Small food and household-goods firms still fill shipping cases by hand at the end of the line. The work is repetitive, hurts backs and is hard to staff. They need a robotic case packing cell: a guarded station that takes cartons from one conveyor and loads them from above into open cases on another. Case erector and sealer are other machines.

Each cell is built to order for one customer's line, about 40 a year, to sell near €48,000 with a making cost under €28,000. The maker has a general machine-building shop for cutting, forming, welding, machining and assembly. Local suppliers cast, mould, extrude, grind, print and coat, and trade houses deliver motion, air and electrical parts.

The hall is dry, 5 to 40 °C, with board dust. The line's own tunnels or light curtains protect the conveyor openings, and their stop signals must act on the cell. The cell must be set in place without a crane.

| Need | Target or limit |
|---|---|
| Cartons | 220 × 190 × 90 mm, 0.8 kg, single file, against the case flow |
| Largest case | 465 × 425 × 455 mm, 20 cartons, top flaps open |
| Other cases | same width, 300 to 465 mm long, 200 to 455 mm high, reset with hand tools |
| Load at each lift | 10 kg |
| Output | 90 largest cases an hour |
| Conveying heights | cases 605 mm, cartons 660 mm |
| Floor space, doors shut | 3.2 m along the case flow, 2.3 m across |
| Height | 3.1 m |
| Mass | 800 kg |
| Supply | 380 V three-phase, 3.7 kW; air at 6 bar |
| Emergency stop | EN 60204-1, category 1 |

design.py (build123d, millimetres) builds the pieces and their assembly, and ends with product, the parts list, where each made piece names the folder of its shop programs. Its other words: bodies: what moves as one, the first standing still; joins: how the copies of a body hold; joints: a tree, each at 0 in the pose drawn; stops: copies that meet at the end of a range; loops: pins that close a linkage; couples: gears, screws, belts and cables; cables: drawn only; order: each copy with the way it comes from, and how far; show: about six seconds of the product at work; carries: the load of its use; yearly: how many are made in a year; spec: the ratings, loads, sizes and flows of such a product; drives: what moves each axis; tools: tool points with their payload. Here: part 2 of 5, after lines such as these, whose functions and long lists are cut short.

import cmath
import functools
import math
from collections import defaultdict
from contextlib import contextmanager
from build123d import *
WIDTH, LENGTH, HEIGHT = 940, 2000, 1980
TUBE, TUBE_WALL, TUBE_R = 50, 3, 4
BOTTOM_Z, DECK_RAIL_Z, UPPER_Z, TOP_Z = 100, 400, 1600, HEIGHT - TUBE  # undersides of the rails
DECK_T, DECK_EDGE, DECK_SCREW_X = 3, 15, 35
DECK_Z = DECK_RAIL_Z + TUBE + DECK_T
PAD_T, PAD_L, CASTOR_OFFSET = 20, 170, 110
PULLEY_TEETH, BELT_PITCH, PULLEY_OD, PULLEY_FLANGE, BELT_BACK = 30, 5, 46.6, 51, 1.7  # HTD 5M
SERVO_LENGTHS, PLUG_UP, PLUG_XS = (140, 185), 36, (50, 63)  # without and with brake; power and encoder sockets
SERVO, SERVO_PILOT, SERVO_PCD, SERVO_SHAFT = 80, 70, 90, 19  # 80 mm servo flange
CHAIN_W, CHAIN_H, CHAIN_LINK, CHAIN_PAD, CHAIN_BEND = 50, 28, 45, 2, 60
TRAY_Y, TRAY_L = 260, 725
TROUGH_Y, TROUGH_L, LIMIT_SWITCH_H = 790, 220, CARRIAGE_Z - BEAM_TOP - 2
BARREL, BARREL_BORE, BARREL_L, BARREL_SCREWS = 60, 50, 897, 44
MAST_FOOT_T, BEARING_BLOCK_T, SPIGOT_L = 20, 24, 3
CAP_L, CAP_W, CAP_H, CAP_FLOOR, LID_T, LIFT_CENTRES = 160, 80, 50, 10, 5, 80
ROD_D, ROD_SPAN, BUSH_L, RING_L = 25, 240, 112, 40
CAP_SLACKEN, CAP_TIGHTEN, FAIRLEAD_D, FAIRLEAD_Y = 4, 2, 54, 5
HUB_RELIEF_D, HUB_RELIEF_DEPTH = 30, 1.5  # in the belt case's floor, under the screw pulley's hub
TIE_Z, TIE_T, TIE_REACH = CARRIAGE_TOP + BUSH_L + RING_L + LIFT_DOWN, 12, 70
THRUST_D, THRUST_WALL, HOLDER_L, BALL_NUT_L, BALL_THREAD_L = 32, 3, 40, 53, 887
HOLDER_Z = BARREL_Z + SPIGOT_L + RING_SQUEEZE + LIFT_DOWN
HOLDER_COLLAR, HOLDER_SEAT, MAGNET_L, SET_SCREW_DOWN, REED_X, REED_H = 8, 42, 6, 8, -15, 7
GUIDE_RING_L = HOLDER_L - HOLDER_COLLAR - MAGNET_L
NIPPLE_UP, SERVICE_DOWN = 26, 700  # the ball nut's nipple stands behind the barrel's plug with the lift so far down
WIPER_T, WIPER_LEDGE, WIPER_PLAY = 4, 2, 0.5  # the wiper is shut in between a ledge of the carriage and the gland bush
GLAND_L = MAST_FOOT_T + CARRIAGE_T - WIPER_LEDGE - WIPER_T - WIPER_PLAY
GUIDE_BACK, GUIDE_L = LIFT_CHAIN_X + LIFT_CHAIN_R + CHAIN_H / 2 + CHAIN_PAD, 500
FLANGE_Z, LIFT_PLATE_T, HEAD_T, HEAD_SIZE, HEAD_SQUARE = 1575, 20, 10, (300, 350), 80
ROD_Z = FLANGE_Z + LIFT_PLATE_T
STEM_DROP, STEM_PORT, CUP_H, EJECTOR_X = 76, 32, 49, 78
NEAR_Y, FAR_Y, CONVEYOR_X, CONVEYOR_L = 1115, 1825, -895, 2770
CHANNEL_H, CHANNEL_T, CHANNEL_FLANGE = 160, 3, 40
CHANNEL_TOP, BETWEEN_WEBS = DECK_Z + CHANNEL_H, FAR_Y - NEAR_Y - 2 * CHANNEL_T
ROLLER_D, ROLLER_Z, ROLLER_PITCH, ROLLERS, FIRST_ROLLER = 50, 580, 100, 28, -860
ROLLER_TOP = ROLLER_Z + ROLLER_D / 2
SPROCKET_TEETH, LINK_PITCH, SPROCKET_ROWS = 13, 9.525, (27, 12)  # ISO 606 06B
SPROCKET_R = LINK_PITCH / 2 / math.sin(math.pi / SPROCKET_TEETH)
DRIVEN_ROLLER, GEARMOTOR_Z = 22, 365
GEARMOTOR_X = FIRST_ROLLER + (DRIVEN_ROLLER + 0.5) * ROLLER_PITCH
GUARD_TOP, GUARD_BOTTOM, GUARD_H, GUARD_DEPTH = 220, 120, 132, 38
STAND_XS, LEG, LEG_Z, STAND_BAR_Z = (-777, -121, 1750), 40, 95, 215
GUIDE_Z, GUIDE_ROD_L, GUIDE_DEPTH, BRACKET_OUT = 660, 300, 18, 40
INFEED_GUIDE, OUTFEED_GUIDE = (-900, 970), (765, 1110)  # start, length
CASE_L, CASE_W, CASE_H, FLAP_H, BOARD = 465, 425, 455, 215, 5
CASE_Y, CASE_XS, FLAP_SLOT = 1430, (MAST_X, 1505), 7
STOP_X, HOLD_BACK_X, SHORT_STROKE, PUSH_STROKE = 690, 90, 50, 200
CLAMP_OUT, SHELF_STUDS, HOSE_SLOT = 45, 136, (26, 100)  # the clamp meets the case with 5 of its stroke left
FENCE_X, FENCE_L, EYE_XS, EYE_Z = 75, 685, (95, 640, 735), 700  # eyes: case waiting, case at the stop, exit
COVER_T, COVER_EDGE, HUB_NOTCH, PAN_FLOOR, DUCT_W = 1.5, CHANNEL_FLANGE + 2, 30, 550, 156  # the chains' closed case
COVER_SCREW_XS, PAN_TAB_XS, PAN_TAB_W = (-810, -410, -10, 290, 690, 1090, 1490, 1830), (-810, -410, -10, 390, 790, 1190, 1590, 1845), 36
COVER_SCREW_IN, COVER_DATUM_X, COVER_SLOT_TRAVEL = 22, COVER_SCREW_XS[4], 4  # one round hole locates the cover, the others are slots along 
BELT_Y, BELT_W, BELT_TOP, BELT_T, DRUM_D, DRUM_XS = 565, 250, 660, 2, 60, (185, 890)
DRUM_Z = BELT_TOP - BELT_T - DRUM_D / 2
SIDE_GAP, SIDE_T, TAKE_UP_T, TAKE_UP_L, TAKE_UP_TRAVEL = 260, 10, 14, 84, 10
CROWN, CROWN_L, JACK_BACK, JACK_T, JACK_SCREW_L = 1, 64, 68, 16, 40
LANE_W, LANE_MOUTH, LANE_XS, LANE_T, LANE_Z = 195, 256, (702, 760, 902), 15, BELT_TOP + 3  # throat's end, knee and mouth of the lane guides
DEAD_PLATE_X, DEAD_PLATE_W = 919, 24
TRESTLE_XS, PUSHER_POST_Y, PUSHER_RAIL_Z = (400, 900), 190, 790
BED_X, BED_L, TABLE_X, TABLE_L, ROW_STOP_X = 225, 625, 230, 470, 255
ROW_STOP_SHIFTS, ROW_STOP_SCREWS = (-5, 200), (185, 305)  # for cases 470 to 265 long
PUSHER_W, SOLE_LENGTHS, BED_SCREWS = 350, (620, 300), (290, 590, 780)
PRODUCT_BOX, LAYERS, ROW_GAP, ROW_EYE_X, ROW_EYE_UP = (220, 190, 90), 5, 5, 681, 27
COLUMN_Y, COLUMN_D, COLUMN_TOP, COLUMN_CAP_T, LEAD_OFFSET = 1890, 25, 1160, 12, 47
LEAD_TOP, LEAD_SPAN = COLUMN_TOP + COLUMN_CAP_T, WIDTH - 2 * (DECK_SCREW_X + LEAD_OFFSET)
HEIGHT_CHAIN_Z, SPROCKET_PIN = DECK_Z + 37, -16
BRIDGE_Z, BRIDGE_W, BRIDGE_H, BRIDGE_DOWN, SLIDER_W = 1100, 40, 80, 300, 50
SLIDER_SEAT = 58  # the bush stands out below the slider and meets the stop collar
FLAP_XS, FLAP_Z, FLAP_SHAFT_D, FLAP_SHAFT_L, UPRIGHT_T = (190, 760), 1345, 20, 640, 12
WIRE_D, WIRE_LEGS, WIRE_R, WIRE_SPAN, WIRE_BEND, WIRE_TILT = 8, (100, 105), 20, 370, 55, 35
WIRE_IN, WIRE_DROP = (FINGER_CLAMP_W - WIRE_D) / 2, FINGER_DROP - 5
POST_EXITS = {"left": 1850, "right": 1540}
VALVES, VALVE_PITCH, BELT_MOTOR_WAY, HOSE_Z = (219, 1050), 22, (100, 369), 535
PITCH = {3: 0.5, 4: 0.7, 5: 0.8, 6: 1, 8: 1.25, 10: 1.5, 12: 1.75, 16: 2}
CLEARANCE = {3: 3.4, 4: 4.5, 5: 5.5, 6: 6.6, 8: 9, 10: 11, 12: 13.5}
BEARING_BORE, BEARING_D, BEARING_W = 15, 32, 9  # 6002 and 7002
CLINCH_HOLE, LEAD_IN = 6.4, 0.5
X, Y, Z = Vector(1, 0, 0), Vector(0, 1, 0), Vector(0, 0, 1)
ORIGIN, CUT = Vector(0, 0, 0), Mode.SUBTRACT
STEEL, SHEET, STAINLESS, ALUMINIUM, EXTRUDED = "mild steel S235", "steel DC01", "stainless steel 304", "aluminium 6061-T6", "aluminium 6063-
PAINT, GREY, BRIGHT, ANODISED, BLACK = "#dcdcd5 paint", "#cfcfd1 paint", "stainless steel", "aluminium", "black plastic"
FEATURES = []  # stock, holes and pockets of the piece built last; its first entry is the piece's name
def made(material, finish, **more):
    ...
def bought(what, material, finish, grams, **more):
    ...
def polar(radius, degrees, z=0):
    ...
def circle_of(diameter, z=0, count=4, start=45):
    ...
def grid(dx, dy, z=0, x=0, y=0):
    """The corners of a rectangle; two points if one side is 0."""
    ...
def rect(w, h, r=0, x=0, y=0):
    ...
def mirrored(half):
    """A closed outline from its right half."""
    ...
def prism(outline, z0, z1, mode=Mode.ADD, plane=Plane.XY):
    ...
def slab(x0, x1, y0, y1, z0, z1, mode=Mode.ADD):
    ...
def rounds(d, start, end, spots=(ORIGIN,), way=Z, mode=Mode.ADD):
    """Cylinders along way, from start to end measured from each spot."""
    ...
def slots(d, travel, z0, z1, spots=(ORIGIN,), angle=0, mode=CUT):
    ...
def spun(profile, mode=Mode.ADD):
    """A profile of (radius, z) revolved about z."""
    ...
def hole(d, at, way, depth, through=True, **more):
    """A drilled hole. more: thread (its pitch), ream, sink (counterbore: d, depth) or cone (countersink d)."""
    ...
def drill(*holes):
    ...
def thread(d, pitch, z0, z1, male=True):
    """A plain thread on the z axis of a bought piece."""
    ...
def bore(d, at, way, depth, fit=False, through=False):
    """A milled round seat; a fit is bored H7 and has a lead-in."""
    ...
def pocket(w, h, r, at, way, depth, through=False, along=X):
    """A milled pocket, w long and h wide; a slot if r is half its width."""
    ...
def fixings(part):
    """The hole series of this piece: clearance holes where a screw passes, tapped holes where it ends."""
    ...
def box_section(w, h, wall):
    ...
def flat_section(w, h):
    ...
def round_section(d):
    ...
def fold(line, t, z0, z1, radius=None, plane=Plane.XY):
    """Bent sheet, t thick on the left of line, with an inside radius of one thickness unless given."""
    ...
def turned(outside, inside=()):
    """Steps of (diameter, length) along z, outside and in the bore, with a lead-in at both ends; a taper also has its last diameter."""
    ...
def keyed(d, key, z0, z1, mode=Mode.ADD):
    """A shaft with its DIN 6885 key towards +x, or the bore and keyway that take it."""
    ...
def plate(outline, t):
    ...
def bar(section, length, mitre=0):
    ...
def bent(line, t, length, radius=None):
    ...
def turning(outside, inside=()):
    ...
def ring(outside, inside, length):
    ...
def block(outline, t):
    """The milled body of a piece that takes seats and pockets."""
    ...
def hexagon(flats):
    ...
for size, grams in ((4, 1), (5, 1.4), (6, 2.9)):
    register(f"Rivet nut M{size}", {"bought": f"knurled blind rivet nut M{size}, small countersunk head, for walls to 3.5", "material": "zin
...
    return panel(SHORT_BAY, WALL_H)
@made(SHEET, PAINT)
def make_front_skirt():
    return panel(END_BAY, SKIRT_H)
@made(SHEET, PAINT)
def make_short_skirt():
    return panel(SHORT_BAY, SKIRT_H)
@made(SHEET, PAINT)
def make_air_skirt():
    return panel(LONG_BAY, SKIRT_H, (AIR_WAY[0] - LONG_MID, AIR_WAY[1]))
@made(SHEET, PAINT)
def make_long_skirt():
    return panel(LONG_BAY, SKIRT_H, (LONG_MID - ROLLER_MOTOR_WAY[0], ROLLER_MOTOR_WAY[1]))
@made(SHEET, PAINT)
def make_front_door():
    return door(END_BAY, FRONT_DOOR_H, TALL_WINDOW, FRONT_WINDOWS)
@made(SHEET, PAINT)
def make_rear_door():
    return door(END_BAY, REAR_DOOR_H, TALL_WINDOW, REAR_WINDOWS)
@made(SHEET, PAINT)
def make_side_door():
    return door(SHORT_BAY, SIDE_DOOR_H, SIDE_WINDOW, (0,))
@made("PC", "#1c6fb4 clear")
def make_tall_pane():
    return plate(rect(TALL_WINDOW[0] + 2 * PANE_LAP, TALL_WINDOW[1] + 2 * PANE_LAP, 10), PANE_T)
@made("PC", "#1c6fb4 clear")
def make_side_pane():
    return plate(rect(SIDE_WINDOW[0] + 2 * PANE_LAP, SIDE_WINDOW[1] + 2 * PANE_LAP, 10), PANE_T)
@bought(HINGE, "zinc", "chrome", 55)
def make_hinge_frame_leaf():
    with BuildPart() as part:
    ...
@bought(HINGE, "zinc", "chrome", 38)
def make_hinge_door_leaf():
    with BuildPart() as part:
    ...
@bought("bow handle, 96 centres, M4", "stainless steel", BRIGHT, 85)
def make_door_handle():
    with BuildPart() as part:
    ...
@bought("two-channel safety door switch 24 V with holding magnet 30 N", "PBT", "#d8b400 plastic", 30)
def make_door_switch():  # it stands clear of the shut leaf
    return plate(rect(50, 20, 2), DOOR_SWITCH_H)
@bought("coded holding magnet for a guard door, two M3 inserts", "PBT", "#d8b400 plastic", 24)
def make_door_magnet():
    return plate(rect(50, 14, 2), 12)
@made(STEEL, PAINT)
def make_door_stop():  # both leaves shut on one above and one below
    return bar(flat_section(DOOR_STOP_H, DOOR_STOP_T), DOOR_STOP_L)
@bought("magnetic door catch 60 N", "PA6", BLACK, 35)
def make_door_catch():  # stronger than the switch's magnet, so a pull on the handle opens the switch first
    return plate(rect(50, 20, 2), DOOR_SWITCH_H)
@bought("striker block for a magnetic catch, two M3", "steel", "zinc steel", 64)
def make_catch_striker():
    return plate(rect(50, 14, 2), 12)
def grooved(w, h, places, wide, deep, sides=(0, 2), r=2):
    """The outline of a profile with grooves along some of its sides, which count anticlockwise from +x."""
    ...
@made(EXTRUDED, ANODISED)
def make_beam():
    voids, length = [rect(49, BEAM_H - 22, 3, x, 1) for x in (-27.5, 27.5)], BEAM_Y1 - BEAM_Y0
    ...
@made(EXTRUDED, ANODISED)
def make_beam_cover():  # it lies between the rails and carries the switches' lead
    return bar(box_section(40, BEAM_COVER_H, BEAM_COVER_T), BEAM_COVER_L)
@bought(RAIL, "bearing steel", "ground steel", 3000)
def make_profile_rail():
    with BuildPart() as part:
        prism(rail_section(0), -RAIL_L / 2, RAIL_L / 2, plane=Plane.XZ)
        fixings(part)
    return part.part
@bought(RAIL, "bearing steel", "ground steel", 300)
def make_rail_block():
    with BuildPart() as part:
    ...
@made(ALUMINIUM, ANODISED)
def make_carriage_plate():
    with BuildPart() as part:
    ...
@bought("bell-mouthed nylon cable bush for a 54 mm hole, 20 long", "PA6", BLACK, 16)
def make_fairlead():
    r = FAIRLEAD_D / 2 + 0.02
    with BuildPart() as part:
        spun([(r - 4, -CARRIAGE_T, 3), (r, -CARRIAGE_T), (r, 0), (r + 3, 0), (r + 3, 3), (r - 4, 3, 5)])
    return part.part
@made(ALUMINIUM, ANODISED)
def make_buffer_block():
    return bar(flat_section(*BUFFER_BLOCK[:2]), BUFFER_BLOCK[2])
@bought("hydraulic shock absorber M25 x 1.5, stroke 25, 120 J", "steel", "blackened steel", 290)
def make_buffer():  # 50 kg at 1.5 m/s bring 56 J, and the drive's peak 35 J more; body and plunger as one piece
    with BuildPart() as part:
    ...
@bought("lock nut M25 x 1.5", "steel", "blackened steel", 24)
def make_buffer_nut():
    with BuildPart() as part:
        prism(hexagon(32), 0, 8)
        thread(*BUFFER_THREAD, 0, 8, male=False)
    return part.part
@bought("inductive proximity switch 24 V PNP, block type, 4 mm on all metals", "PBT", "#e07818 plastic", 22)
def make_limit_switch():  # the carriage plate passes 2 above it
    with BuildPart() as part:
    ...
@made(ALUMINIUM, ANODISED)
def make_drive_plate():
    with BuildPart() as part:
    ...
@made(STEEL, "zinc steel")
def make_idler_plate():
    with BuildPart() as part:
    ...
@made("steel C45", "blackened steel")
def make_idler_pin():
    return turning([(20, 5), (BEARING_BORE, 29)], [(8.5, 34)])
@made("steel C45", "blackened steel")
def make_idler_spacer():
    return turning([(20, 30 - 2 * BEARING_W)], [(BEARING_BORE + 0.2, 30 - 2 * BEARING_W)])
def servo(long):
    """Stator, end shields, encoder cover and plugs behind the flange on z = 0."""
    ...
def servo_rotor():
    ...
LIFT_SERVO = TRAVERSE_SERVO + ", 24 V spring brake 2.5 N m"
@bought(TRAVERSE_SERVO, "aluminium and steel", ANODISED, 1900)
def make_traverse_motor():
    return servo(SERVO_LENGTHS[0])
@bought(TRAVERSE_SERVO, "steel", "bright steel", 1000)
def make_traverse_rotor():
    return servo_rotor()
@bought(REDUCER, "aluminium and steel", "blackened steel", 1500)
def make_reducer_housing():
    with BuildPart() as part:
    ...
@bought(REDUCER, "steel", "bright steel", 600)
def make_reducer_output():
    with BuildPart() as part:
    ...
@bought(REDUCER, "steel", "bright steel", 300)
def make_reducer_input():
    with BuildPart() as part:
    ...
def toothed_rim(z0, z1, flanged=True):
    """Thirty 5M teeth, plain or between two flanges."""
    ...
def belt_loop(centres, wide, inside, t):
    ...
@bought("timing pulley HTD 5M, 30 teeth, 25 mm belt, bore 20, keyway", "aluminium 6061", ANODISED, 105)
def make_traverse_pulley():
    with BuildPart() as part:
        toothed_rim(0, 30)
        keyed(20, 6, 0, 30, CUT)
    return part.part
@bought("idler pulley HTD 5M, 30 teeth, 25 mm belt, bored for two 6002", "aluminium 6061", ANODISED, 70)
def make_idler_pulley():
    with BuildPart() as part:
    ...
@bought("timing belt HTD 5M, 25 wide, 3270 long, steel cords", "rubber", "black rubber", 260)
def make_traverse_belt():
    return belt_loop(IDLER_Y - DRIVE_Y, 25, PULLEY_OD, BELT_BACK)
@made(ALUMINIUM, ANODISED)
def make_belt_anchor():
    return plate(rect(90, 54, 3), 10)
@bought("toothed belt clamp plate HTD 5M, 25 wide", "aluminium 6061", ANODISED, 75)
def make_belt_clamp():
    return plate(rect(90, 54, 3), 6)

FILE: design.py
def chain_link(end):
    """Its eyes lie on the z axis, its pins one pitch along x; the chain bends towards +y."""
    half, side, pins = CHAIN_H / 2, CHAIN_W / 2, [X * CHAIN_LINK]
    first, last = half + 0.2, CHAIN_LINK - half - 0.2
    with BuildPart() as part:
        slab(first, last, 3 - half, -half - CHAIN_PAD * end, -side, side)
        if not end:
            slab(first, last, half - 3, half, -side, side)
        for k in (-1, 1):
            outer, between, inner = k * side, k * (side - 2.5), k * (side - 5)
            slab(first, last, -half, half, inner, outer)
            slab(0, first, -half, half, between, outer)
            slab(last, CHAIN_LINK, -half, half, inner, between - 0.1 * k)
            rounds(CHAIN_H, between, outer)
            rounds(CHAIN_H, inner, between - 0.1 * k, pins)
            rounds(10, inner, outer, pins)
            rounds(10.1, inner, outer, mode=CUT)
        fixings(part)
    return part.part


ENERGY_CHAIN = "energy chain 22 x 40, pitch 45, with strain-relief end links"


@bought(ENERGY_CHAIN, "PA6", BLACK, 19)
def make_chain_link():
    return chain_link(end=False)


@bought(ENERGY_CHAIN, "PA6", BLACK, 18)
def make_chain_end_link():
    return chain_link(end=True)


@made(STAINLESS, BRIGHT)
def make_chain_tray():
    return bent([(-64, 16), (-64, 0), (0, 0), (0, 42)], 2, TRAY_L)


@made(STAINLESS, BRIGHT)
def make_cable_trough():  # carries the traverse motor's leads
    floor = POST_EXITS["right"] - 10 - UPPER_Z
    return bent([(28, 0), (0, 0), (0, floor), (-74, floor), (-74, floor + 24)], 1.5, TROUGH_L)


@made(STAINLESS, BRIGHT)
def make_chain_arm():
    return plate(rect(165, 32, 3), 4)


# ---------------------------------------------------------------- lift
@made(ALUMINIUM, ANODISED)
def make_mast_foot():
    with BuildPart() as part:
        block(rect(90, 120, 6), MAST_FOOT_T)
        bore(40, Z * MAST_FOOT_T, -Z, MAST_FOOT_T, fit=True, through=True)
        drill(hole(6, (-45, 0, MAST_FOOT_T / 2), X, 8, through=False, thread=PITCH[6]))  # grease way to the gland
        drill(hole(3, (-45, 0, MAST_FOOT_T / 2), X, 26))
        fixings(part)
    return part.part


@made("phosphor bronze", "bronze")
def make_gland_bush():  # pilots the foot in the carriage and the barrel on the foot
    with BuildPart() as part:
        turned([(40.07, GLAND_L), (BARREL_BORE - 0.4, SPIGOT_L)], [(THRUST_D + 0.4, GLAND_L + SPIGOT_L)])
        drill(hole(4, (-20.1, 0, GLAND_L - MAST_FOOT_T / 2), X, 5))  # grease way
    return part.part


@bought("grease nipple M6, DIN 71412 A", "steel", "zinc steel", 3)
def make_grease_nipple():
    with BuildPart() as part:
        prism(hexagon(7), 0, 3)
        spun([(0, 3), (2.3, 3), (2.3, 6), (3.25, 7.5), (2, 10), (0, 10)])
        thread(6, PITCH[6], -5.5, 0)
    return part.part


@bought("screw plug M10 x 1 with hexagon socket, short", "steel", "zinc steel", 5)
def make_grease_plug():
    with BuildPart() as part:
        rounds(14, 0, 3)
        thread(10, 1, -4, 0)
        prism(hexagon(5), -1, 3, CUT)
    return part.part


@bought("flat breather plug M10 x 1 with sintered filter", "brass", "nickel", 5)
def make_breather():  # passes the air that the ram displaces; its filter disc is left out
    with BuildPart() as part:
        prism(hexagon(13), 0, 4)
        thread(10, 1, -4, 0)
        rounds(6, -4, 4, mode=CUT)
    return part.part


@bought("rod wiper 32 x 40 x 4", "rubber NBR", "black rubber", 2)
def make_rod_wiper():
    with BuildPart() as part:
        spun([(THRUST_D / 2, 0), (20.3, 0), (20.3, WIPER_T), (17.5, WIPER_T), (THRUST_D / 2, 1)])
    return part.part


@made(EXTRUDED, ANODISED)
def make_barrel():  # both ends are milled square in one set-up
    return bar({"type": "polygon", "outline": grooved(BARREL, BARREL, (-12, 12), 5, 2, (0, 2, 3), 8), "bore": BARREL_BORE}, BARREL_L)


@made(ALUMINIUM, ANODISED)
def make_bearing_block():
    with BuildPart() as part:
        block(rect(BARREL, BARREL, 8), BEARING_BLOCK_T)
        rounds(BARREL_BORE - 0.2, -SPIGOT_L, 0)  # centres the screw in the barrel
        chamfer(part.edges().sort_by(Axis.Z)[0], LEAD_IN)
        FEATURES.append({"kind": "spigot", "d": BARREL_BORE - 0.2, "at": Z * -SPIGOT_L, "way": Z, "depth": SPIGOT_L})
        bore(BEARING_D, Z * BEARING_BLOCK_T, -Z, 2 * BEARING_W, fit=True)
        bore(27, Z * BEARING_BLOCK_T, -Z, BEARING_BLOCK_T + SPIGOT_L, through=True)
        fixings(part)
    return part.part


THRUST_PAIR = "matched pair of sealed angular-contact ball bearings 7002 A, back to back, preloaded, 15 x 32 x 18, 4 kN axial"


@bought(THRUST_PAIR, "bearing steel", "ground steel", 40)
def make_thrust_outer_rings():
    return ring(BEARING_D, 20.6, 2 * BEARING_W)


@bought(THRUST_PAIR, "bearing steel", "ground steel", 20)
def make_thrust_inner_rings():
    return ring(20.4, BEARING_BORE, 2 * BEARING_W)


@made(ALUMINIUM, ANODISED)
def make_belt_case():
    travel, middle = CAP_SLACKEN + CAP_TIGHTEN, (CAP_TIGHTEN - CAP_SLACKEN) / 2
    with BuildPart() as part:
        block(rect(CAP_L, CAP_W, 3, x=-LIFT_CENTRES / 2), CAP_H)
        pocket(CAP_L - 16, 57, 9, (2 - LIFT_CENTRES / 2, 0, CAP_H), -Z, CAP_H - CAP_FLOOR)
        pocket(HUB_RELIEF_D + travel, HUB_RELIEF_D, HUB_RELIEF_D / 2, (middle, 0, CAP_FLOOR), -Z, HUB_RELIEF_DEPTH)
        bore(SERVO_PILOT, X * -LIFT_CENTRES, Z, 4, fit=True)
        bore(30, X * -LIFT_CENTRES, Z, CAP_FLOOR, through=True)
        pocket(27 + travel, 27, 13.5, X * middle, Z, CAP_FLOOR, through=True)
        for spot in grid(BARREL_SCREWS, BARREL_SCREWS, x=middle):  # case and motor slide on the bearing block to tension the belt
            pocket(CLEARANCE[6] + travel, CLEARANCE[6], CLEARANCE[6] / 2, spot, Z, CAP_FLOOR, through=True)
        fixings(part)
    return part.part


@bought("hexagon stop screw M5 x 14 with a crowned head", "steel", "blackened steel", 3.5)
def make_motor_jack():  # turned out of the bearing block, its head pushes the motor's flange away
    with BuildPart() as part:
        prism(hexagon(8), -4, 0)
        thread(5, PITCH[5], -18, -4)
    return part.part


@made(ALUMINIUM, "#8c8c8c paint")
def make_belt_case_lid():
    return plate(rect(CAP_L, CAP_W, 3, x=-LIFT_CENTRES / 2), LID_T)


@made(STAINLESS, BRIGHT)
def make_thrust_tube():
    return bar({"type": "tube", "d": THRUST_D, "wall": THRUST_WALL}, HOLDER_Z - ROD_Z)


@made(STAINLESS, BRIGHT)
def make_tube_end():
    return turning([(THRUST_D, 10), (THRUST_D - 2 * THRUST_WALL - 0.3, 20)])


@made(STAINLESS, BRIGHT)
def make_nut_holder():
    with BuildPart() as part:
        turned([(48, HOLDER_COLLAR), (HOLDER_SEAT + 0.08, HOLDER_L - HOLDER_COLLAR)], [(THRUST_D + 0.3, 10), (26, HOLDER_L - 34), (33.5, 24)])
        drill(hole(35, Z * HOLDER_L, -Z, 19, thread=1.5))  # M35 x 1.5 for the ball nut's nose
        drill(hole(4, (HOLDER_SEAT / 2 + 0.04, 0, HOLDER_L - SET_SCREW_DOWN), -X, 3.9, thread=PITCH[4]))  # the set screw that locks it
    return part.part


@bought("piston magnet ring 42.3 x 48.5 x 6, bonded neodymium", "neodymium", "dark grey plastic", 16)
def make_piston_magnet():
    return ring(48.5, HOLDER_SEAT + 0.3, MAGNET_L)


@bought("magnetic cylinder switch 24 V PNP, flat", "PBT", "grey plastic", 4)
def make_barrel_switch():
    return plate(rect(24, 10, 1), REED_H)


@bought("cable saddle 30 x 8, two M3", "PA6", "grey plastic", 4)
def make_cable_saddle():
    with BuildPart() as part:
        prism(rect(48, 12, 2), 0, 11)
        slab(-15, 15, -6, 6, 0, 8, CUT)
        fixings(part)
    return part.part


@made("acetal (POM)", "white plastic")
def make_guide_ring():  # runs dry in the anodised bore, shut in between the magnet and the ball nut
    with BuildPart() as part:
        turned([(BARREL_BORE - 0.5, GUIDE_RING_L)], [(HOLDER_SEAT, GUIDE_RING_L)])
        drill(hole(5, (BARREL_BORE / 2, 0, GUIDE_RING_L - SET_SCREW_DOWN), -X, 5))
    return part.part


@made("acetal (POM)", "white plastic")
def make_screw_steady():
    return turning([(25.6, 13)], [(14.91, 13)])


BALL_SCREW = "ball screw and nut 20 x 20, thread 887 long, nut with M35 x 1.5 nose and flush grease nipple, 11.1 kN"


@bought(BALL_SCREW, "bearing steel", "bright steel", 2150)
def make_ball_screw():
    with BuildPart() as part:
        rounds(20, -BALL_THREAD_L, 0)
        rounds(BEARING_BORE, -BALL_THREAD_L - 13, 17)
        thread(BEARING_BORE, 1, 17, 28)
        keyed(12, 4, 28, 55)
        fixings(part)
    return part.part


@bought(BALL_SCREW, "bearing steel", "grey steel", 520)
def make_ball_nut():
    with BuildPart() as part:
        rounds(46, 0, BALL_NUT_L)
        thread(35, 1.5, -16, 0)
        rounds(20.1, -16, BALL_NUT_L, mode=CUT)
        rounds(6, 21, 23, [Z * NIPPLE_UP], -X, CUT)  # DIN 3405 funnel nipple
        rounds(2, 0, 21, [Z * NIPPLE_UP], -X, CUT)
    return part.part


@bought("slotted bearing lock nut M15 x 1", "steel", "blackened steel", 11)
def make_screw_lock_nut():
    with BuildPart() as part:
        spun([(0, 0), (10, 0), (12.5, 1.5), (12.5, 5), (0, 5)])
        with PolarLocations(12.5, 4):
            Box(4, 4, 12, mode=CUT)
        thread(BEARING_BORE, 1, 0, 5, male=False)
    return part.part


@bought(LIFT_SERVO, "aluminium and steel", ANODISED, 2600)
def make_lift_motor():
    return servo(SERVO_LENGTHS[1])


@bought(LIFT_SERVO, "steel", "bright steel", 1000)
def make_lift_rotor():
    return servo_rotor()


def lift_pulley(shaft, key, flanged):
    with BuildPart() as part:
        toothed_rim(8, 28, flanged)
        rounds(27, 0, 8)
        keyed(shaft, key, 0, 28, CUT)
    return part.part


@bought("timing pulley HTD 5M, 30 teeth, 15 mm belt, without flanges, bore 19, keyway", "aluminium 6061", ANODISED, 80)
def make_motor_pulley():
    return lift_pulley(SERVO_SHAFT, 6, flanged=False)


@bought("timing pulley HTD 5M, 30 teeth, 15 mm belt, bore 12, keyway", "aluminium 6061", ANODISED, 92)
def make_screw_pulley():
    return lift_pulley(12, 4, flanged=True)


@bought("timing belt HTD 5M, 15 wide, endless, 310 long", "rubber", "black rubber", 14)
def make_lift_belt():
    return belt_loop(LIFT_CENTRES, 15, PULLEY_OD, BELT_BACK)


@bought("linear ball bush 25 x 40 x 112, long, flanged, 1560 N", "bearing steel", "ground steel", 620)
def make_ball_bush():
    with BuildPart() as part:
        turned([(62, 8), (40, BUSH_L - 8)], [(ROD_D + 0.06, BUSH_L)])
        fixings(part)
    return part.part


@made("hardened shaft steel", "ground steel")
def make_guide_rod():
    return bar(round_section(ROD_D), TIE_Z - ROD_Z)


@bought("urethane buffer ring 25 x 40 x 40", "rubber", "#c9c4b4 rubber", 36)
def make_buffer_ring():
    return ring(40, ROD_D - 0.7, RING_L)


@made(ALUMINIUM, ANODISED)
def make_tie_plate():
    end, ear = ROD_SPAN / 2 + 18, ROD_SPAN / 2 - 18
    return plate([(-18, -end, 12), (TIE_REACH, -end, 8), (TIE_REACH, end, 8), (-18, end, 12), (-18, ear, 12), (44, ear, 8), (44, -ear, 8), (-18, -ear, 12)], TIE_T)


@made(STAINLESS, "black paint")
def make_chain_hanger():
    return plate(mirrored([(CHAIN_W / 2, -60, 3), (CHAIN_W / 2, -4, 3), (44, -4, 3), (44, 15, 3)]), 4)


@made(STAINLESS, BRIGHT)
def make_chain_guide():
    return bent([(-32, -31), (2, -31), (2, 31), (-32, 31)], 2, GUIDE_L)


@made(STAINLESS, BRIGHT)
def make_guide_strap():
    return plate(rect(62, 12, 1), 2)


@made(ALUMINIUM, ANODISED)
def make_guide_foot():
    return bar(flat_section(40, 60), 45)


# ---------------------------------------------------------------- head
@made(ALUMINIUM, ANODISED)
def make_lift_plate():  # head flange: four M8 on an 80 square and two 8 mm dowels
    with BuildPart() as part:
        block(rect(110, ROD_SPAN + 44, 12), LIFT_PLATE_T)
        drill(*[hole(7.98, p, -Z, LIFT_PLATE_T, ream=True) for p in grid(HEAD_SQUARE, 0, LIFT_PLATE_T)])
        fixings(part)
    return part.part


@made(ALUMINIUM, ANODISED)
def make_head_plate():
    with BuildPart() as part:
        prism(rect(*HEAD_SIZE, 20), 0, HEAD_T)
        for y in (-108, 108):
            prism(rect(110, 85, 15, y=y), 0, HEAD_T, CUT)
        locating, clocking = grid(HEAD_SQUARE, 0, HEAD_T)
        drill(hole(8.03, locating, -Z, HEAD_T, ream=True), hole(8.3, clocking, -Z, HEAD_T))
        fixings(part)
    return part.part


STEM = "level compensator for a suction cup, M14 x 1, stroke 20, G1/8"


@bought(STEM, "brass", "nickel", 30)
def make_stem_sleeve():
    with BuildPart() as part:
        prism(hexagon(19), -6, 0)
        thread(14, 1, 0, 22)
        rounds(8.1, -6, 22, mode=CUT)
    return part.part


@bought(STEM, "brass", "nickel", 70)
def make_stem_plunger():  # with its spring and its push-in port at the side
    with BuildPart() as part:
        prism(hexagon(17), -STEM_DROP, 24 - STEM_DROP)
        rounds(8, -STEM_DROP, 22)
        rounds(12.5, 22, STEM_PORT + 6)
        rounds(12, -1.5, 0, [Z * z for z in range(-6, -50, -6)])
        rounds(4, -STEM_DROP, STEM_PORT + 3, mode=CUT)
        rounds(3.5, 0, 7, [Z * STEM_PORT], X, CUT)
        thread(9.73, 0.907, -STEM_DROP, 10 - STEM_DROP, male=False)  # G1/8
    return part.part


CUP = "bellows suction cup 40 mm, 2.5 folds, silicone, G1/8 male, 42 N"


@bought(CUP, "brass", "nickel", 12.3)
def make_cup_fitting():
    with BuildPart() as part:
        prism(hexagon(14), -5, 0)
        rounds(8, -12, -5)
        thread(9.73, 0.907, 0, 7.5)
        rounds(4, -12, 7.5, mode=CUT)
    return part.part


@bought(CUP, "silicone rubber", "translucent white", 9.9)
def make_suction_cup():
    folds = [(18.4, -19), (11, -25), (18.4, -31), (11, -38)]
    with BuildPart() as part:
        spun([(4, -5), (8, -5), (8, -12), *folds, (20, -CUP_H), (18.5, -CUP_H), *[(r - 2.4, z) for r, z in folds[::-1]], (6, -12.5), (4, -12)])
    return part.part


@bought("vacuum ejector with 24 V valves, blow-off, filter, check valve, vacuum switch and four 6 mm ports", "aluminium and plastic", "dark grey plastic", 320)
def make_ejector():
    with BuildPart() as part:
        prism(rect(30, 150, 3), 0, 8)
        prism(rect(30, 120, 3), 8, 38)
        rounds(14, 38, 46)  # air inlet
        fixings(part)
    return part.part


# ---------------------------------------------------------------- case conveyor
@made(STEEL, PAINT)
def make_drive_channel():
    with BuildPart() as part:
        fold([(CHANNEL_FLANGE, CHANNEL_H), (0, CHANNEL_H), (0, 0), (CHANNEL_FLANGE, 0)], CHANNEL_T, 0, CONVEYOR_L)
        slab(20, CHANNEL_FLANGE, 0, CHANNEL_T, GEARMOTOR_X - CONVEYOR_X - 55, GEARMOTOR_X - CONVEYOR_X + 55, CUT)  # drive chain
        hose_way()
        fixings(part)
    return part.part


@made(STEEL, PAINT)
def make_plain_channel():
    with BuildPart() as part:
        fold([(-CHANNEL_FLANGE, 0), (0, 0), (0, CHANNEL_H), (-26, CHANNEL_H)], CHANNEL_T, 0, CONVEYOR_L)
        hose_way()
        fixings(part)
    return part.part


def hose_way():
    prism(rect(*HOSE_SLOT, 8, HOSE_Z - DECK_Z, VALVES[0] - VALVE_PITCH - CONVEYOR_X), -CHANNEL_T, CHANNEL_T, CUT, Plane.YZ)  # hoses


@bought("oblong rubber grommet for a 26 x 100 hole in a 3 mm wall", "rubber", "grey rubber", 4.2)
def make_hose_grommet():
    with BuildPart() as part:
        for out, z0, z1, mode in ((2, 0, 2, Mode.ADD), (0, -CHANNEL_T, 0, Mode.ADD), (0.8, -CHANNEL_T - 2, -CHANNEL_T, Mode.ADD), (-2, -CHANNEL_T - 2, 2, CUT)):
            prism(rect(HOSE_SLOT[1] + 2 * out, HOSE_SLOT[0] + 2 * out, 8 + out), z0, z1, mode)
    return part.part

@made(SHEET, PAINT)
def make_chain_cover():  # with pan and duct it shuts the chains in from end to end; the rollers' ends hide its notches
    with BuildPart() as part:
        fold([(8, 0), (COVER_EDGE, 0), (COVER_EDGE, PAN_FLOOR + 3 - CHANNEL_TOP)], COVER_T, 0, CONVEYOR_L)
        with BuildSketch(Plane.YZ.offset(COVER_EDGE)):
            with Locations(*[(ROLLER_Z - CHANNEL_TOP - 20, FIRST_ROLLER - CONVEYOR_X + k * ROLLER_PITCH) for k in range(ROLLERS)]):
                SlotCenterToCenter(40, HUB_NOTCH)
        extrude(amount=COVER_T, mode=CUT)
        with BuildSketch(Plane.ZX):
            with Locations(*[(x - CONVEYOR_X, COVER_SCREW_IN) for x in COVER_SCREW_XS if x != COVER_DATUM_X]):
                SlotCenterToCenter(COVER_SLOT_TRAVEL, CLEARANCE[3])
        extrude(amount=COVER_T, mode=CUT)
        fixings(part)
    return part.part


@made(SHEET, PAINT)
def make_chain_pan():  # a floor with a lip up to the hubs, two end walls, and tabs on the channel's web
    inner, outer, high = CHANNEL_T + 4, COVER_EDGE - 4, CHANNEL_TOP - CHANNEL_T - 1 - PAN_FLOOR
    edges = [0, *[x - CONVEYOR_X + k * PAN_TAB_W / 2 for x in PAN_TAB_XS for k in (-1, 1)], CONVEYOR_L]
    with BuildPart() as part:
        fold([(CHANNEL_T + COVER_T, -26), (CHANNEL_T + COVER_T, 0), (COVER_EDGE, 0), (COVER_EDGE, ROLLER_Z - HUB_NOTCH / 2 - PAN_FLOOR)], COVER_T, 4, CONVEYOR_L - 4)
        for start, end in zip(edges[::2], edges[1::2]):
            slab(0, inner, -26, COVER_T, start, end, CUT)
        fold([(0, high), (0, 0), (CONVEYOR_L, 0), (CONVEYOR_L, high)], COVER_T, -outer, -inner, plane=Plane.ZY)
        for k in (-1, 1):  # the drive chain's two runs
            prism(rect(44, 15, 3, GEARMOTOR_X - CONVEYOR_X + k * 52, CHANNEL_T + SPROCKET_ROWS[0] - 0.5), 0, COVER_T, CUT, Plane.ZX)
        fixings(part)
    return part.part


@made(SHEET, PAINT)
def make_chain_duct():  # leads the drive chain from the pan to its guard; its tongue shuts the motor bracket's notch
    with BuildPart() as part:
        fold(mirrored([(DUCT_W / 2 + 26, CHANNEL_T + COVER_T), (DUCT_W / 2, CHANNEL_T + COVER_T), (DUCT_W / 2, COVER_EDGE + COVER_T)]), COVER_T, CHANNEL_T + 3, PAN_FLOOR - 1 - DECK_Z)
        slab(-DUCT_W, DUCT_W, 0, CHANNEL_T + 3 * COVER_T, 0, 14, CUT)  # its flanges pass over the bracket's rivet nuts
        slab(-53, 53, COVER_EDGE, COVER_EDGE + COVER_T, -15, CHANNEL_T + 3)
        fixings(part)
    return part.part


@made(STEEL, "zinc steel")
def make_tie_bar():
    return bar(round_section(16), BETWEEN_WEBS)


def sprocket(z):
    """Thirteen 06B teeth about z, with a gap towards +y."""
    gap = ((22.5, -12.3), (16.8, -6.5), (16.8, 6.5), (22.5, 12.3))
    prism([tuple(polar(r, 90 + a + 360 * k / SPROCKET_TEETH))[:2] for k in range(SPROCKET_TEETH) for r, a in gap], z - 2.6, z + 2.6)


ROLLER = "conveyor roller 50 x 1.5, 704 between frames, axle 12 tapped M8 at both ends, ball bearings, double sprocket 06B 13 teeth"


@bought(ROLLER, "steel", "zinc steel", 680)
def make_roller_axle():
    with BuildPart() as part:
        rounds(12, 0, BETWEEN_WEBS)
        rounds(17, 0, 3.9, [ORIGIN, Z * (BETWEEN_WEBS - 3.9)])
        fixings(part)
    return part.part


@bought(ROLLER, "steel", "chrome", 1550)
def make_roller():
    r, end = ROLLER_D / 2, BETWEEN_WEBS - 4
    with BuildPart() as part:
        for row in SPROCKET_ROWS:
            sprocket(row)
        rounds(26, 4, 44)
        spun([(0, 44), (r, 44), (r, end), (0, end), (0, end - 10), (r - 1.5, end - 10), (r - 1.5, 54), (0, 54)])
        rounds(12.1, 0, end, mode=CUT)
    return part.part


def roller_chain(wheels):
    """A chain round sprockets (x, y, turn), listed anticlockwise; its side plates are drawn as bands."""
    centres, rollers, runs = [Vector(w[:2]) for w in wheels], [], []
    for a, b in zip(centres, centres[1:] + centres[:1]):
        runs.append((a, b, math.degrees(math.atan2((b - a).Y, (b - a).X)) - 90))
    wraps = [(a, last[2], (out - last[2]) % 360) for (a, _, out), last in zip(runs, runs[-1:] + runs)]
    for (a, b, out), (_, start, wrap), wheel in zip(runs, wraps, wheels):
        gaps = [90 + wheel[2] + 360 * k / SPROCKET_TEETH for k in range(SPROCKET_TEETH)]
        rollers += [a + polar(SPROCKET_R, g) for g in gaps if (g - start + 1) % 360 <= wrap + 2]
        free = (b - a).length - 34
        count = round(free / LINK_PITCH)
        rollers += [a + polar(SPROCKET_R, out) + (b - a).normalized() * (17 + free * k / count) for k in range(count + 1)]

    def loop(r):
        return Wire([e for (a, b, out), (_, start, wrap) in zip(runs, wraps) for e in (
            Edge.make_three_point_arc(*[a + polar(r, start + wrap * f) for f in (0, 0.5, 1)]), Edge.make_line(a + polar(r, out), b + polar(r, out)))])

    plates = Face(loop(SPROCKET_R + 4.1), [loop(SPROCKET_R - 4.1)])
    with BuildPart() as part:
        for z in (-4.9, 2.9):
            extrude(plates.moved(Location(Z * z)), amount=2, dir=Z)
        rounds(6.35, -2.9, 2.9, rollers)
    return part.part


@bought("roller chain 06B, loop of 34 links", "steel", "blackened steel", 130)
def make_roller_chain():
    return roller_chain([(0, 0, 0), (ROLLER_PITCH, 0, 180)])


@bought("roller chain 06B, loop of 70 links", "steel", "blackened steel", 270)
def make_drive_chain():
    return roller_chain([(0, 0, 0), (ROLLER_PITCH / 2, GEARMOTOR_Z - ROLLER_Z, 0), (ROLLER_PITCH, 0, 180)])


@bought("sprocket 06B, 13 teeth, bore 15, keyway", "steel", "blackened steel", 70)
def make_drive_sprocket():
    with BuildPart() as part:
        sprocket(0)
        rounds(28, -12, 4)
        keyed(15, 5, -12, 4, CUT)
    return part.part


ROLLER_MOTOR = "AC gear motor 200 W, 220 V, 15:1 gearbox, 90 rpm, 17 N m"


@bought(ROLLER_MOTOR, "aluminium and steel", "dark grey paint", 4600)
def make_roller_motor():
    with BuildPart() as part:
        prism(rect(90, 90, 6), -75, 0)
        spun([(0, -75), (44, -75), (44, -215, 8), (0, -215)])
        slab(-66, -40, -25, 25, -160, -100)  # terminal box
        rounds(20.1, -60, 0, mode=CUT)
        rounds(51, -40.1, -19.9, mode=CUT)
        fixings(part)
    return part.part


@bought(ROLLER_MOTOR, "steel", "bright steel", 400)
def make_roller_motor_shaft():
    with BuildPart() as part:
        rounds(20, -58, 7)
        rounds(50, -40, -20)
        keyed(15, 5, 7, 22)
        fixings(part)
    return part.part


@made(STEEL, PAINT)
def make_motor_bracket():
    with BuildPart() as part:
        fold([(0, -GUARD_H - 10), (0, 0), (-42, 0)], 4, -GUARD_TOP / 2 - 2, GUARD_TOP / 2 + 2)
        for side in (-1, 1):
            prism([(-14, side * (GUARD_TOP / 2 + 2)), (-GUARD_H - 10, side * (GUARD_BOTTOM / 2 + 2)), (-GUARD_H - 10, side * (GUARD_TOP / 2 + 2))], -4, 0, CUT, Plane.YZ)
        slab(-42, 0, -16, 0, -55, 55, CUT)  # drive chain
        rounds(32, -4, 0, [(0, GEARMOTOR_Z - DECK_Z, 0)], X, CUT)
        for spot in circle_of(104):
            prism(rect(14, 6.6, 3, GEARMOTOR_Z - DECK_Z + spot.Y, spot.X), -4, 0, CUT, Plane.YZ)  # chain tension
        fixings(part)
    return part.part


GUARD_LINE = [(-GUARD_TOP / 2, 0), (-GUARD_BOTTOM / 2, -GUARD_H), (GUARD_BOTTOM / 2, -GUARD_H), (GUARD_TOP / 2, 0)]


@made(SHEET, PAINT)
def make_guard_face():
    return plate([(x, y, 26.5 if y else 0) for x, y in GUARD_LINE], 2)


@made(SHEET, PAINT)
def make_guard_band():
    return bent(GUARD_LINE, 1.5, GUARD_DEPTH, 25)


@made(STEEL, PAINT)
def make_guard_sleeve():
    return bar({"type": "tube", "d": 10, "wall": 2}, GUARD_DEPTH)


@made(STEEL, PAINT)
def make_stand_leg():
    return bar(box_section(LEG, LEG, 2), DECK_Z - 5 - LEG_Z)


@made(STEEL, PAINT)
def make_stand_bar():
    return bar(box_section(LEG, LEG, 2), FAR_Y - NEAR_Y - 2 * LEG)


@made(STEEL, PAINT)
def make_stand_top():
    return plate(rect(110, LEG, 3), 5)


@made(STEEL, PAINT)
def make_stand_sole():
    return plate(rect(LEG, LEG, TUBE_R), PAD_T)


@bought("guide rail side bracket for a 12 mm rod", "PA6-GF30", BLACK, 190)
def make_guide_bracket():  # the rod lies along y through the origin, the conveyor's side on y = BRACKET_OUT
    with BuildPart() as part:
        prism(mirrored([(34, -165, 5), (34, -85), (17, -50)]), -BRACKET_OUT, 8 - BRACKET_OUT, plane=Plane.XZ)
        prism([(BRACKET_OUT, -165), (BRACKET_OUT, -75), (18, -50), (14, 28, 4), (-14, 28, 4), (-18, -105), (BRACKET_OUT - 13, -165)], -16, 16, plane=Plane.YZ)
        prism(rect(22, 105, 4, y=-82), -8, 30, CUT, Plane.XZ)
        rounds(12.2, -30, 30, way=Y, mode=CUT)
        thread(8, PITCH[8], 0, 28, male=False)
        fixings(part)
    return part.part


@bought("star knob 45 with M8 stud", "PA6 and steel", BLACK, 35)
def make_star_knob():
    with BuildPart() as part:
        spun([(0, 26), (9, 26), (9, 36), (22.5, 40), (22.5, 48, 3), (0, 51)])
        rounds(12, 34, 52, circle_of(51, count=6), mode=CUT)
        thread(8, PITCH[8], 0, 26)
    return part.part


@made(STAINLESS, BRIGHT)
def make_rail_rod():
    return bar(round_section(12), GUIDE_ROD_L)


@made(STAINLESS, BRIGHT)
def make_short_rail_rod():  # beside the cabinet
    return bar(round_section(12), 200)


@made(ALUMINIUM, ANODISED)
def make_infeed_rail():
    return bar(flat_section(8, 40), INFEED_GUIDE[1])


@made(ALUMINIUM, ANODISED)
def make_outfeed_rail():
    return bar(flat_section(8, 40), OUTFEED_GUIDE[1])


def wear_strip(length):
    """A C that slides over the rail's edges; one screw holds it and leaves it free to grow."""
    half = [(GUIDE_DEPTH - 4, 28, 3), (-6.4, 28, 2), (-6.4, 17), (-4.4, 17), (-4.4, 20.2), (4, 20.2)]
    return bar({"type": "polygon", "outline": half + [(p[0], -p[1], *p[2:]) for p in half[::-1]]}, length)


@made("HDPE", "#1f9455 plastic")
def make_infeed_wear_strip():
    return wear_strip(INFEED_GUIDE[1])


@made("HDPE", "#1f9455 plastic")
def make_outfeed_wear_strip():
    return wear_strip(OUTFEED_GUIDE[1])


@made(STAINLESS, BRIGHT)
def make_case_fence():
    with BuildPart() as part:
        fold([(0, 150), (0, 0), (FAR_Y - CASE_Y - CASE_W / 2 - 4, 0)], 3, 0, FENCE_L)
        rounds(12, 0, 3, [(0, EYE_Z - CHANNEL_TOP, x - FENCE_X) for x in EYE_XS], X, CUT)  # optical sensors
        fixings(part)
    return part.part


@bought("diffuse photoelectric sensor 24 V PNP, flat", "PBT", BLACK, 14)
def make_photo_eye():
    with BuildPart() as part:
        prism(rect(34, 20, 2), 0, 13)
        rounds(9, -2, 0)
        fixings(part)
    return part.part


def guided_cylinder(stroke):
    with BuildPart() as part:
        prism(rect(93, 42, 3), -stroke - 28, 0)
        rounds(16.1, -stroke - 28, 0, grid(64, 0), mode=CUT)
        rounds(12.1, -10, 0, mode=CUT)
        rounds(25.1, -stroke - 18, -10, mode=CUT)
        rounds(11, 46, 58, [Z * -14, Z * (-stroke - 14)], X)  # push-in flow controls
        fixings(part)
    return part.part


def guided_piston(stroke):
    with BuildPart() as part:
        prism(rect(91, 38, 3), 2, 12)
        rounds(16, -stroke - 27, 2, grid(64, 0))
        rounds(12, -stroke - 10, 2)
        rounds(25, -stroke - 18, -stroke - 10)
        fixings(part)
    return part.part


SHORT_CYLINDER = "guided air cylinder 25 x 50 with reed switches, 295 N at 6 bar"
LONG_CYLINDER = "guided air cylinder 25 x 200 with reed switches, 295 N at 6 bar"


@bought(SHORT_CYLINDER, "aluminium", ANODISED, 650)
def make_short_cylinder():
    return guided_cylinder(SHORT_STROKE)


@bought(SHORT_CYLINDER, "steel", "chrome", 560)
def make_short_piston():
    return guided_piston(SHORT_STROKE)


@bought(LONG_CYLINDER, "aluminium", ANODISED, 1800)
def make_pusher_cylinder():
    return guided_cylinder(PUSH_STROKE)


@bought(LONG_CYLINDER, "steel", "chrome", 1150)
def make_pusher_piston():
    return guided_piston(PUSH_STROKE)


@made(STAINLESS, BRIGHT)
def make_case_stop():
    face = CASE_XS[0] + CASE_L / 2 - STOP_X
    return bent([(-19, 0), (face + 3, 0), (face + 3, 57)], 3, 160)


@made(STAINLESS, BRIGHT)
def make_clamp_shelf():
    with BuildPart() as part:
        prism(rect(160, 105, 5), 0, 6)
        slots(6.6, 76, 0, 6, grid(SHELF_STUDS, 0), 90)  # set to the case's width
        fixings(part)
    return part.part


@made("HDPE", "white plastic")
def make_clamp_pad():
    return plate(rect(300, 50, 8), 15)


@bought("flanged compression limiter for M6, 9 x 7", "steel", "zinc steel", 3.4)
def make_pad_sleeve():
    with BuildPart() as part:
        spun([(3.3, 0), (4.5, 0), (4.5, 7), (7.5, 7), (7.5, 8.5), (3.3, 8.5)])
    return part.part


@bought("corrugated case 465 x 425 x 455, top flaps open", "card", "#a5845a paint", 950, prop=True)
def make_case():
    with BuildPart() as part:
        prism(rect(CASE_L, CASE_W), 0, CASE_H + FLAP_H)
        prism(rect(CASE_L - 2 * BOARD, CASE_W - 2 * BOARD), BOARD, CASE_H + FLAP_H, CUT)
        for corner in grid(CASE_L, CASE_W):
            prism(rect(2 * FLAP_SLOT, 2 * FLAP_SLOT, 0, corner.X, corner.Y), CASE_H, CASE_H + FLAP_H, CUT)
    return part.part


def spread_flap(wall, out, up):
    """The section of a flap that leans from its crease on a wire so far from the case's middle and floor."""
    crease = Vector(wall - BOARD, CASE_H)
    wire = Vector(out, up) - crease
    angle = math.degrees(math.atan2(wire.Y, wire.X) - math.asin(WIRE_D / 2 / wire.length))
    along, across = polar(FLAP_H, angle), polar(BOARD, angle - 90)
    return [(p.X, p.Y) for p in (crease, crease + X * BOARD, crease + along + across, crease + along)]


@bought("corrugated case 465 x 425 x 455, top flaps spread", "card", "#a5845a paint", 950, prop=True)
def make_spread_case():  # the lowered wires bend all four flaps outward into a funnel
    up, reach = FLAP_Z - WIRE_DROP - ROLLER_TOP, polar(WIRE_LEGS[1], WIRE_BEND)
    ends = spread_flap(CASE_L / 2, FLAP_XS[1] - CASE_XS[0] - WIRE_IN, up)
    sides = spread_flap(CASE_W / 2, WIRE_SPAN / 2 + reach.X, up + polar(reach.Y, WIRE_TILT).Y)
    with BuildPart() as part:
        prism(rect(CASE_L, CASE_W), 0, CASE_H)
        prism(rect(CASE_L - 2 * BOARD, CASE_W - 2 * BOARD), BOARD, CASE_H, CUT)
        for section, wide, plane in ((ends, CASE_W, Plane.XZ), (sides, CASE_L, Plane.YZ)):
            for k in (-1, 1):
                prism([(k * u, v) for u, v in section], FLAP_SLOT - wide / 2, wide / 2 - FLAP_SLOT, plane=plane)
    return part.part


@bought("twenty filled cartons 220 x 190 x 90, stacked", "card", "#d9d6d2 paint", 16000, prop=True)
def make_cartons():
    with BuildPart() as part:
        for spot in grid(*PRODUCT_BOX[:2]):
            prism(rect(*PRODUCT_BOX[:2], 4, spot.X, spot.Y), 0, LAYERS * PRODUCT_BOX[2])
    return part.part


# ---------------------------------------------------------------- product belt and collator
DRUM_CENTRES = DRUM_XS[1] - DRUM_XS[0]
JOURNAL = BEARING_BORE + 0.01  # m5
DRUM_STEPS = [(JOURNAL, 11), (20, 12), (DRUM_D - CROWN, CROWN_L, DRUM_D), (DRUM_D, SIDE_GAP - 4 - 2 * CROWN_L), (DRUM_D, CROWN_L, DRUM_D - CROWN), (20, 12)]  # the crown tracks the belt


@made(STAINLESS, BRIGHT)
def make_long_sole():
    return bar(flat_section(50, 10), SOLE_LENGTHS[0])


@made(STAINLESS, BRIGHT)
def make_short_sole():
    return bar(flat_section(50, 10), SOLE_LENGTHS[1])


@made(STAINLESS, BRIGHT)
def make_belt_leg():
    return bar(flat_section(50, 15), 140)


@made(STAINLESS, BRIGHT)
def make_pusher_post():
    return bar(flat_section(50, 20), PUSHER_RAIL_Z - DECK_Z - 10)


@made(STAINLESS, BRIGHT)
def make_pusher_rail():
    return bar(flat_section(50, 20), TRESTLE_XS[1] - TRESTLE_XS[0] + 50)


@made(STAINLESS, BRIGHT)
def make_pusher_saddle():
    return plate(rect(70, 230, 5), 8)


@made(STAINLESS, BRIGHT)
def make_pusher_plate():
    with BuildPart() as part:
        fold([(-20, -90), (3, -90), (3, 110)], 3, 0, PUSHER_W)
        fold([(PUSHER_W - 10, 0), (PUSHER_W + 4, 0), (PUSHER_W + 18, -8)], 3, -80, 110, plane=Plane.ZX)  # lead-in for the cartons
        prism(rect(22, 200, 10, 50, PUSHER_W / 2), 0, 3, CUT, Plane.YZ)
        fixings(part)
    return part.part


@made(ALUMINIUM, ANODISED)
def make_belt_side():
    top, step, (start, _, end) = DRUM_D / 2, LANE_Z - DRUM_Z, [x - DRUM_XS[0] for x in LANE_XS]
    with BuildPart() as part:
        prism([(-42, -48, 12), (DRUM_CENTRES + 42, -48, 20), (DRUM_CENTRES + 42, top, 6), (end, top), (end, step), (start, step), (start, top), (-42, top, 12)], 0, SIDE_T)
        slots(22, TAKE_UP_TRAVEL, 0, SIDE_T, [ORIGIN, X * DRUM_CENTRES])
        fixings(part)
    return part.part


@made(ALUMINIUM, ANODISED)
def make_take_up_block():
    with BuildPart() as part:
        block(rect(TAKE_UP_L, 46, 12), TAKE_UP_T)
        bore(BEARING_D, Z * TAKE_UP_T, -Z, BEARING_W + 0.3, fit=True)  # end float for the folded bed's width
        bore(26, Z * TAKE_UP_T, -Z, TAKE_UP_T, through=True)
        for spot in grid(60, 0, TAKE_UP_T):
            pocket(6.6 + TAKE_UP_TRAVEL, 6.6, 3.3, spot, -Z, TAKE_UP_T, through=True)  # belt tension and tracking
    return part.part


@made(ALUMINIUM, ANODISED)
def make_jack_block():  # its screw pushes the tail drum's block
    return bar(flat_section(16, 40), JACK_T)


@made("HDPE", BLACK)
def make_lane_guide():  # funnels the cartons between the pusher and the first row, and holds the next one while a row is pushed
    (end, knee, mouth), back = LANE_XS, SIDE_GAP / 2 + SIDE_T + 6
    return plate([(end + 1, LANE_W / 2, 2), (knee, LANE_W / 2, 100), (mouth, LANE_MOUTH / 2, 4), (mouth, back, 4), (end + 1, back, 4)], LANE_T)


@made(STAINLESS, BRIGHT)
def make_dead_plate():
    return plate(rect(DEAD_PLATE_W, SIDE_GAP + 2 * SIDE_T + 4, 2), BELT_T)


@made(STAINLESS, BRIGHT)
def make_tail_drum():
    return turning(DRUM_STEPS + [(JOURNAL, 11)])


@made(STAINLESS, BRIGHT)
def make_drive_drum():
    with BuildPart() as part:
        turned(DRUM_STEPS + [(JOURNAL, 12), (14, 43)])
        pocket(25, 5, 2.5, (0, 7, SIDE_GAP + 68), -Y, 3, along=Z)  # DIN 6885 keyway
    return part.part


@bought("parallel key 5 x 5 x 25, DIN 6885 A", "steel", "bright steel", 4.7)
def make_drum_key():
    with BuildPart() as part:
        slots(5, 20, 0, 5, mode=Mode.ADD)
    return part.part


BELT_MOTOR = "AC gear motor 120 W, 220 V, right-angle 15:1 gearbox with 14 mm hollow shaft, 90 rpm, 10 N m"


@bought(BELT_MOTOR, "aluminium and steel", "dark grey paint", 3600)
def make_belt_motor():
    with BuildPart() as part:
        prism(rect(90, 90, 8), 0, 56)
        rounds(80, 45, 165, [Z * 42], -Y)
        rounds(30.1, 0, 56, mode=CUT)
        rounds(45, 17.9, 38.1, mode=CUT)
        fixings(part)
    return part.part


@bought(BELT_MOTOR, "steel", "bright steel", 350)
def make_belt_motor_shaft():
    with BuildPart() as part:
        rounds(30, 1, 56)
        rounds(44, 18, 38)
        keyed(14, 5, 0, 56, CUT)
    return part.part


@bought("fabric and rubber conveyor belt 250 x 2, 1595 long, closed by a spiral splice with a pull-out pin", "rubber", "black rubber", 960)
def make_product_belt():
    return belt_loop(DRUM_CENTRES, BELT_W, DRUM_D, BELT_T)


@made(STAINLESS, BRIGHT)
def make_belt_bed():
    return bent([(SIDE_GAP / 2, -32), (SIDE_GAP / 2, 0), (-SIDE_GAP / 2, 0), (-SIDE_GAP / 2, -32)], 2, BED_L)


@made(STAINLESS, BRIGHT)
def make_row_eye_bracket():
    with BuildPart() as part:
        prism(rect(40, 76, 4, y=-22), 0, 3)
        rounds(12, 0, 3, mode=CUT)  # optical sensor
        fixings(part)
    return part.part


@made(STAINLESS, BRIGHT)
def make_layer_table():
    first, last = ROW_STOP_SHIFTS
    with BuildPart() as part:
        fold([(200, 0), (0, 0), (0, -40)], 3, 0, TABLE_L)
        for y in ROW_STOP_SCREWS:  # the row stop is set to the case's length
            prism(rect(last - first + 6.6, 6.6, 3, ROW_STOP_X - 7.5 - TABLE_X + (first + last) / 2, y - SIDE_GAP / 2 - SIDE_T), -3, 0, CUT, Plane.ZX)
        fixings(part)
    return part.part


@made(ALUMINIUM, ANODISED)
def make_row_stop():  # stands on the near side and on the table, clear of the belt
    edge = SIDE_GAP / 2
    with BuildPart() as part:
        prism([(-edge - 14, -2), (-edge, -2), (-edge, 3), (edge + 20, 3), (edge + 20, 0), (320, 0), (320, 50, 4), (-edge - 14, 50, 4)], 0, 15)
        rounds(14, 0, 15, [(0, ROW_EYE_UP)], mode=CUT)  # optical sensor
        fixings(part)
    return part.part


# ---------------------------------------------------------------- flap holders
@made(STAINLESS, BRIGHT)
def make_column_foot():
    with BuildPart() as part:
        prism([(20, -50, 4), (20, 50, 4), (-20, 50, 4), (-20, 20, 4), (-LEAD_OFFSET - 20, 20, 4), (-LEAD_OFFSET - 20, -20, 4), (-20, -20, 4), (-20, -50, 4)], 0, 10)
        drill(hole(14.5, (-LEAD_OFFSET, 0, 10), -Z, 10))  # steadies the lead screw
        fixings(part)
    return part.part


@made("hardened shaft steel", "ground steel")
def make_column():
    return bar(round_section(COLUMN_D), COLUMN_TOP - DECK_Z - 10)


@made(ALUMINIUM, ANODISED)
def make_column_cap():
    with BuildPart() as part:
        prism(rect(95, SLIDER_W, 5, x=-25), 0, COLUMN_CAP_T)
        drill(hole(16, (-LEAD_OFFSET, 0, COLUMN_CAP_T), -Z, COLUMN_CAP_T, ream=True), hole(6, (-LEAD_OFFSET, SLIDER_W / 2, COLUMN_CAP_T / 2), -Y, 18, thread=PITCH[6]))
        fixings(part)
    return part.part


@made(ALUMINIUM, ANODISED)
def make_bridge_slider():
    with BuildPart() as part:
        block(rect(100, SLIDER_W, 3, x=-22.5), 60)
        bore(40, Z * 60, -Z, SLIDER_SEAT, fit=True)
        bore(30, Z * 60, -Z, 60, through=True)
        bore(24.2, (-LEAD_OFFSET, 0, 60), -Z, 60, through=True)
        fixings(part)
    return part.part


@bought("sealed ball bushing 25 x 40 x 112, long, 1560 N", "bearing steel", "ground steel", 440)
def make_slider_bush():  # takes the flap shafts' overhang; slides into its H7 seat and is set with retaining compound
    return turning([(39.98, BUSH_L)], [(COLUMN_D + 0.06, BUSH_L)])


@made(EXTRUDED, ANODISED)
def make_bridge():
    voids = [rect(32, 22, 2), rect(32, 8, 2, y=-32), rect(32, 8, 2, y=32)]
    return bar({"type": "polygon", "outline": grooved(BRIDGE_W, BRIDGE_H, (-20, 20), 6, 5, (0,)), "holes": voids}, WIDTH - 2 * DECK_EDGE)  # plain in front, under the screws' heads


LEAD_SCREW = "trapezoidal lead screw Tr16 x 4 with flanged bronze nut, self-locking"


def hanging_screw():
    """It hangs on its collar; the sprocket is pinned to its lower end."""
    chain = HEIGHT_CHAIN_Z - LEAD_TOP
    rounds(24, 0, 6)
    rounds(15.9, chain + 4, 0)
    rounds(14, DECK_Z + 1 - LEAD_TOP, chain + 4)
    rounds(5, -8, 8, [Z * (chain + SPROCKET_PIN)], X, CUT)


@bought(LEAD_SCREW, "steel", "bright steel", 970)
def make_lead_screw():
    with BuildPart() as part:
        hanging_screw()
        rounds(14, 6, 68)
        rounds(5, -8, 8, [Z * 58], X, CUT)
    return part.part


@bought(LEAD_SCREW, "steel", "bright steel", 900)
def make_second_lead_screw():  # carries the bridge's other end
    with BuildPart() as part:
        hanging_screw()
    return part.part


@made(ALUMINIUM, ANODISED)
def make_screw_keeper():  # holds the second screw's collar down
    with BuildPart() as part:
        block(rect(45, 50, 3), 16)
        bore(25, ORIGIN, Z, 6.3)
        fixings(part)
    return part.part


@bought("sprocket 06B, 13 teeth, bore 14, cross-drilled hub", "steel", "blackened steel", 110)
def make_height_sprocket():
    with BuildPart() as part:
        sprocket(0)
        rounds(28, -24, 4)
        rounds(14.04, -24, 4, mode=CUT)
        rounds(5, -15, 15, [Z * SPROCKET_PIN], X, CUT)
    return part.part


@bought("roller chain 06B, loop of 176 links", "steel", "blackened steel", 680)
def make_height_chain():
    return roller_chain([(0, 0, 180), (LEAD_SPAN, 0, 0)])


@bought(LEAD_SCREW, "bronze", "bronze", 130)
def make_lead_nut():
    return turning([(44, 8), (24, 25)], [(16, 33)])


@bought("mechanical position counter, bore 14, 4 mm a turn", "PA6", "#e8e8e8 plastic", 70)
def make_position_counter():
    with BuildPart() as part:
        prism(rect(44, 48, 5), 0, 48)
        slab(-14, 14, -24, -22, 24, 40, CUT)  # window
        rounds(25, 0, 6.1, mode=CUT)
        rounds(14.1, 0, 48, mode=CUT)
        fixings(part)
    return part.part


@bought("knurled locking screw M6 x 20 with brass tip", "steel", "zinc steel", 20)
def make_height_lock():
    with BuildPart() as part:
        spun([(0, 20), (6, 20), (6, 28), (12, 28), (12, 33, 1), (0, 33)])
        thread(6, PITCH[6], 0, 20)
    return part.part


@bought("fluted hand knob 50, bore 14, cross-drilled", "aluminium", ANODISED, 110)
def make_height_knob():
    with BuildPart() as part:
        spun([(0, 0), (17.5, 0), (17.5, 16), (25, 18), (25, 32, 3), (0, 32)])
        rounds(10, 16, 32, circle_of(55, count=8), mode=CUT)
        rounds(14.04, 0, 19, mode=CUT)
        rounds(5, -18, 18, [Z * 8], X, CUT)
    return part.part


@made(ALUMINIUM, ANODISED)
def make_flap_upright():
    with BuildPart() as part:
        prism(mirrored([(45, BRIDGE_Z - BRIDGE_H / 2 - FLAP_Z, 3), (45, -100, 8), (65, -80, 8), (65, 52, 5)]), 0, UPRIGHT_T)
        rounds(66, 0, UPRIGHT_T, mode=CUT)
        fixings(part)
    return part.part
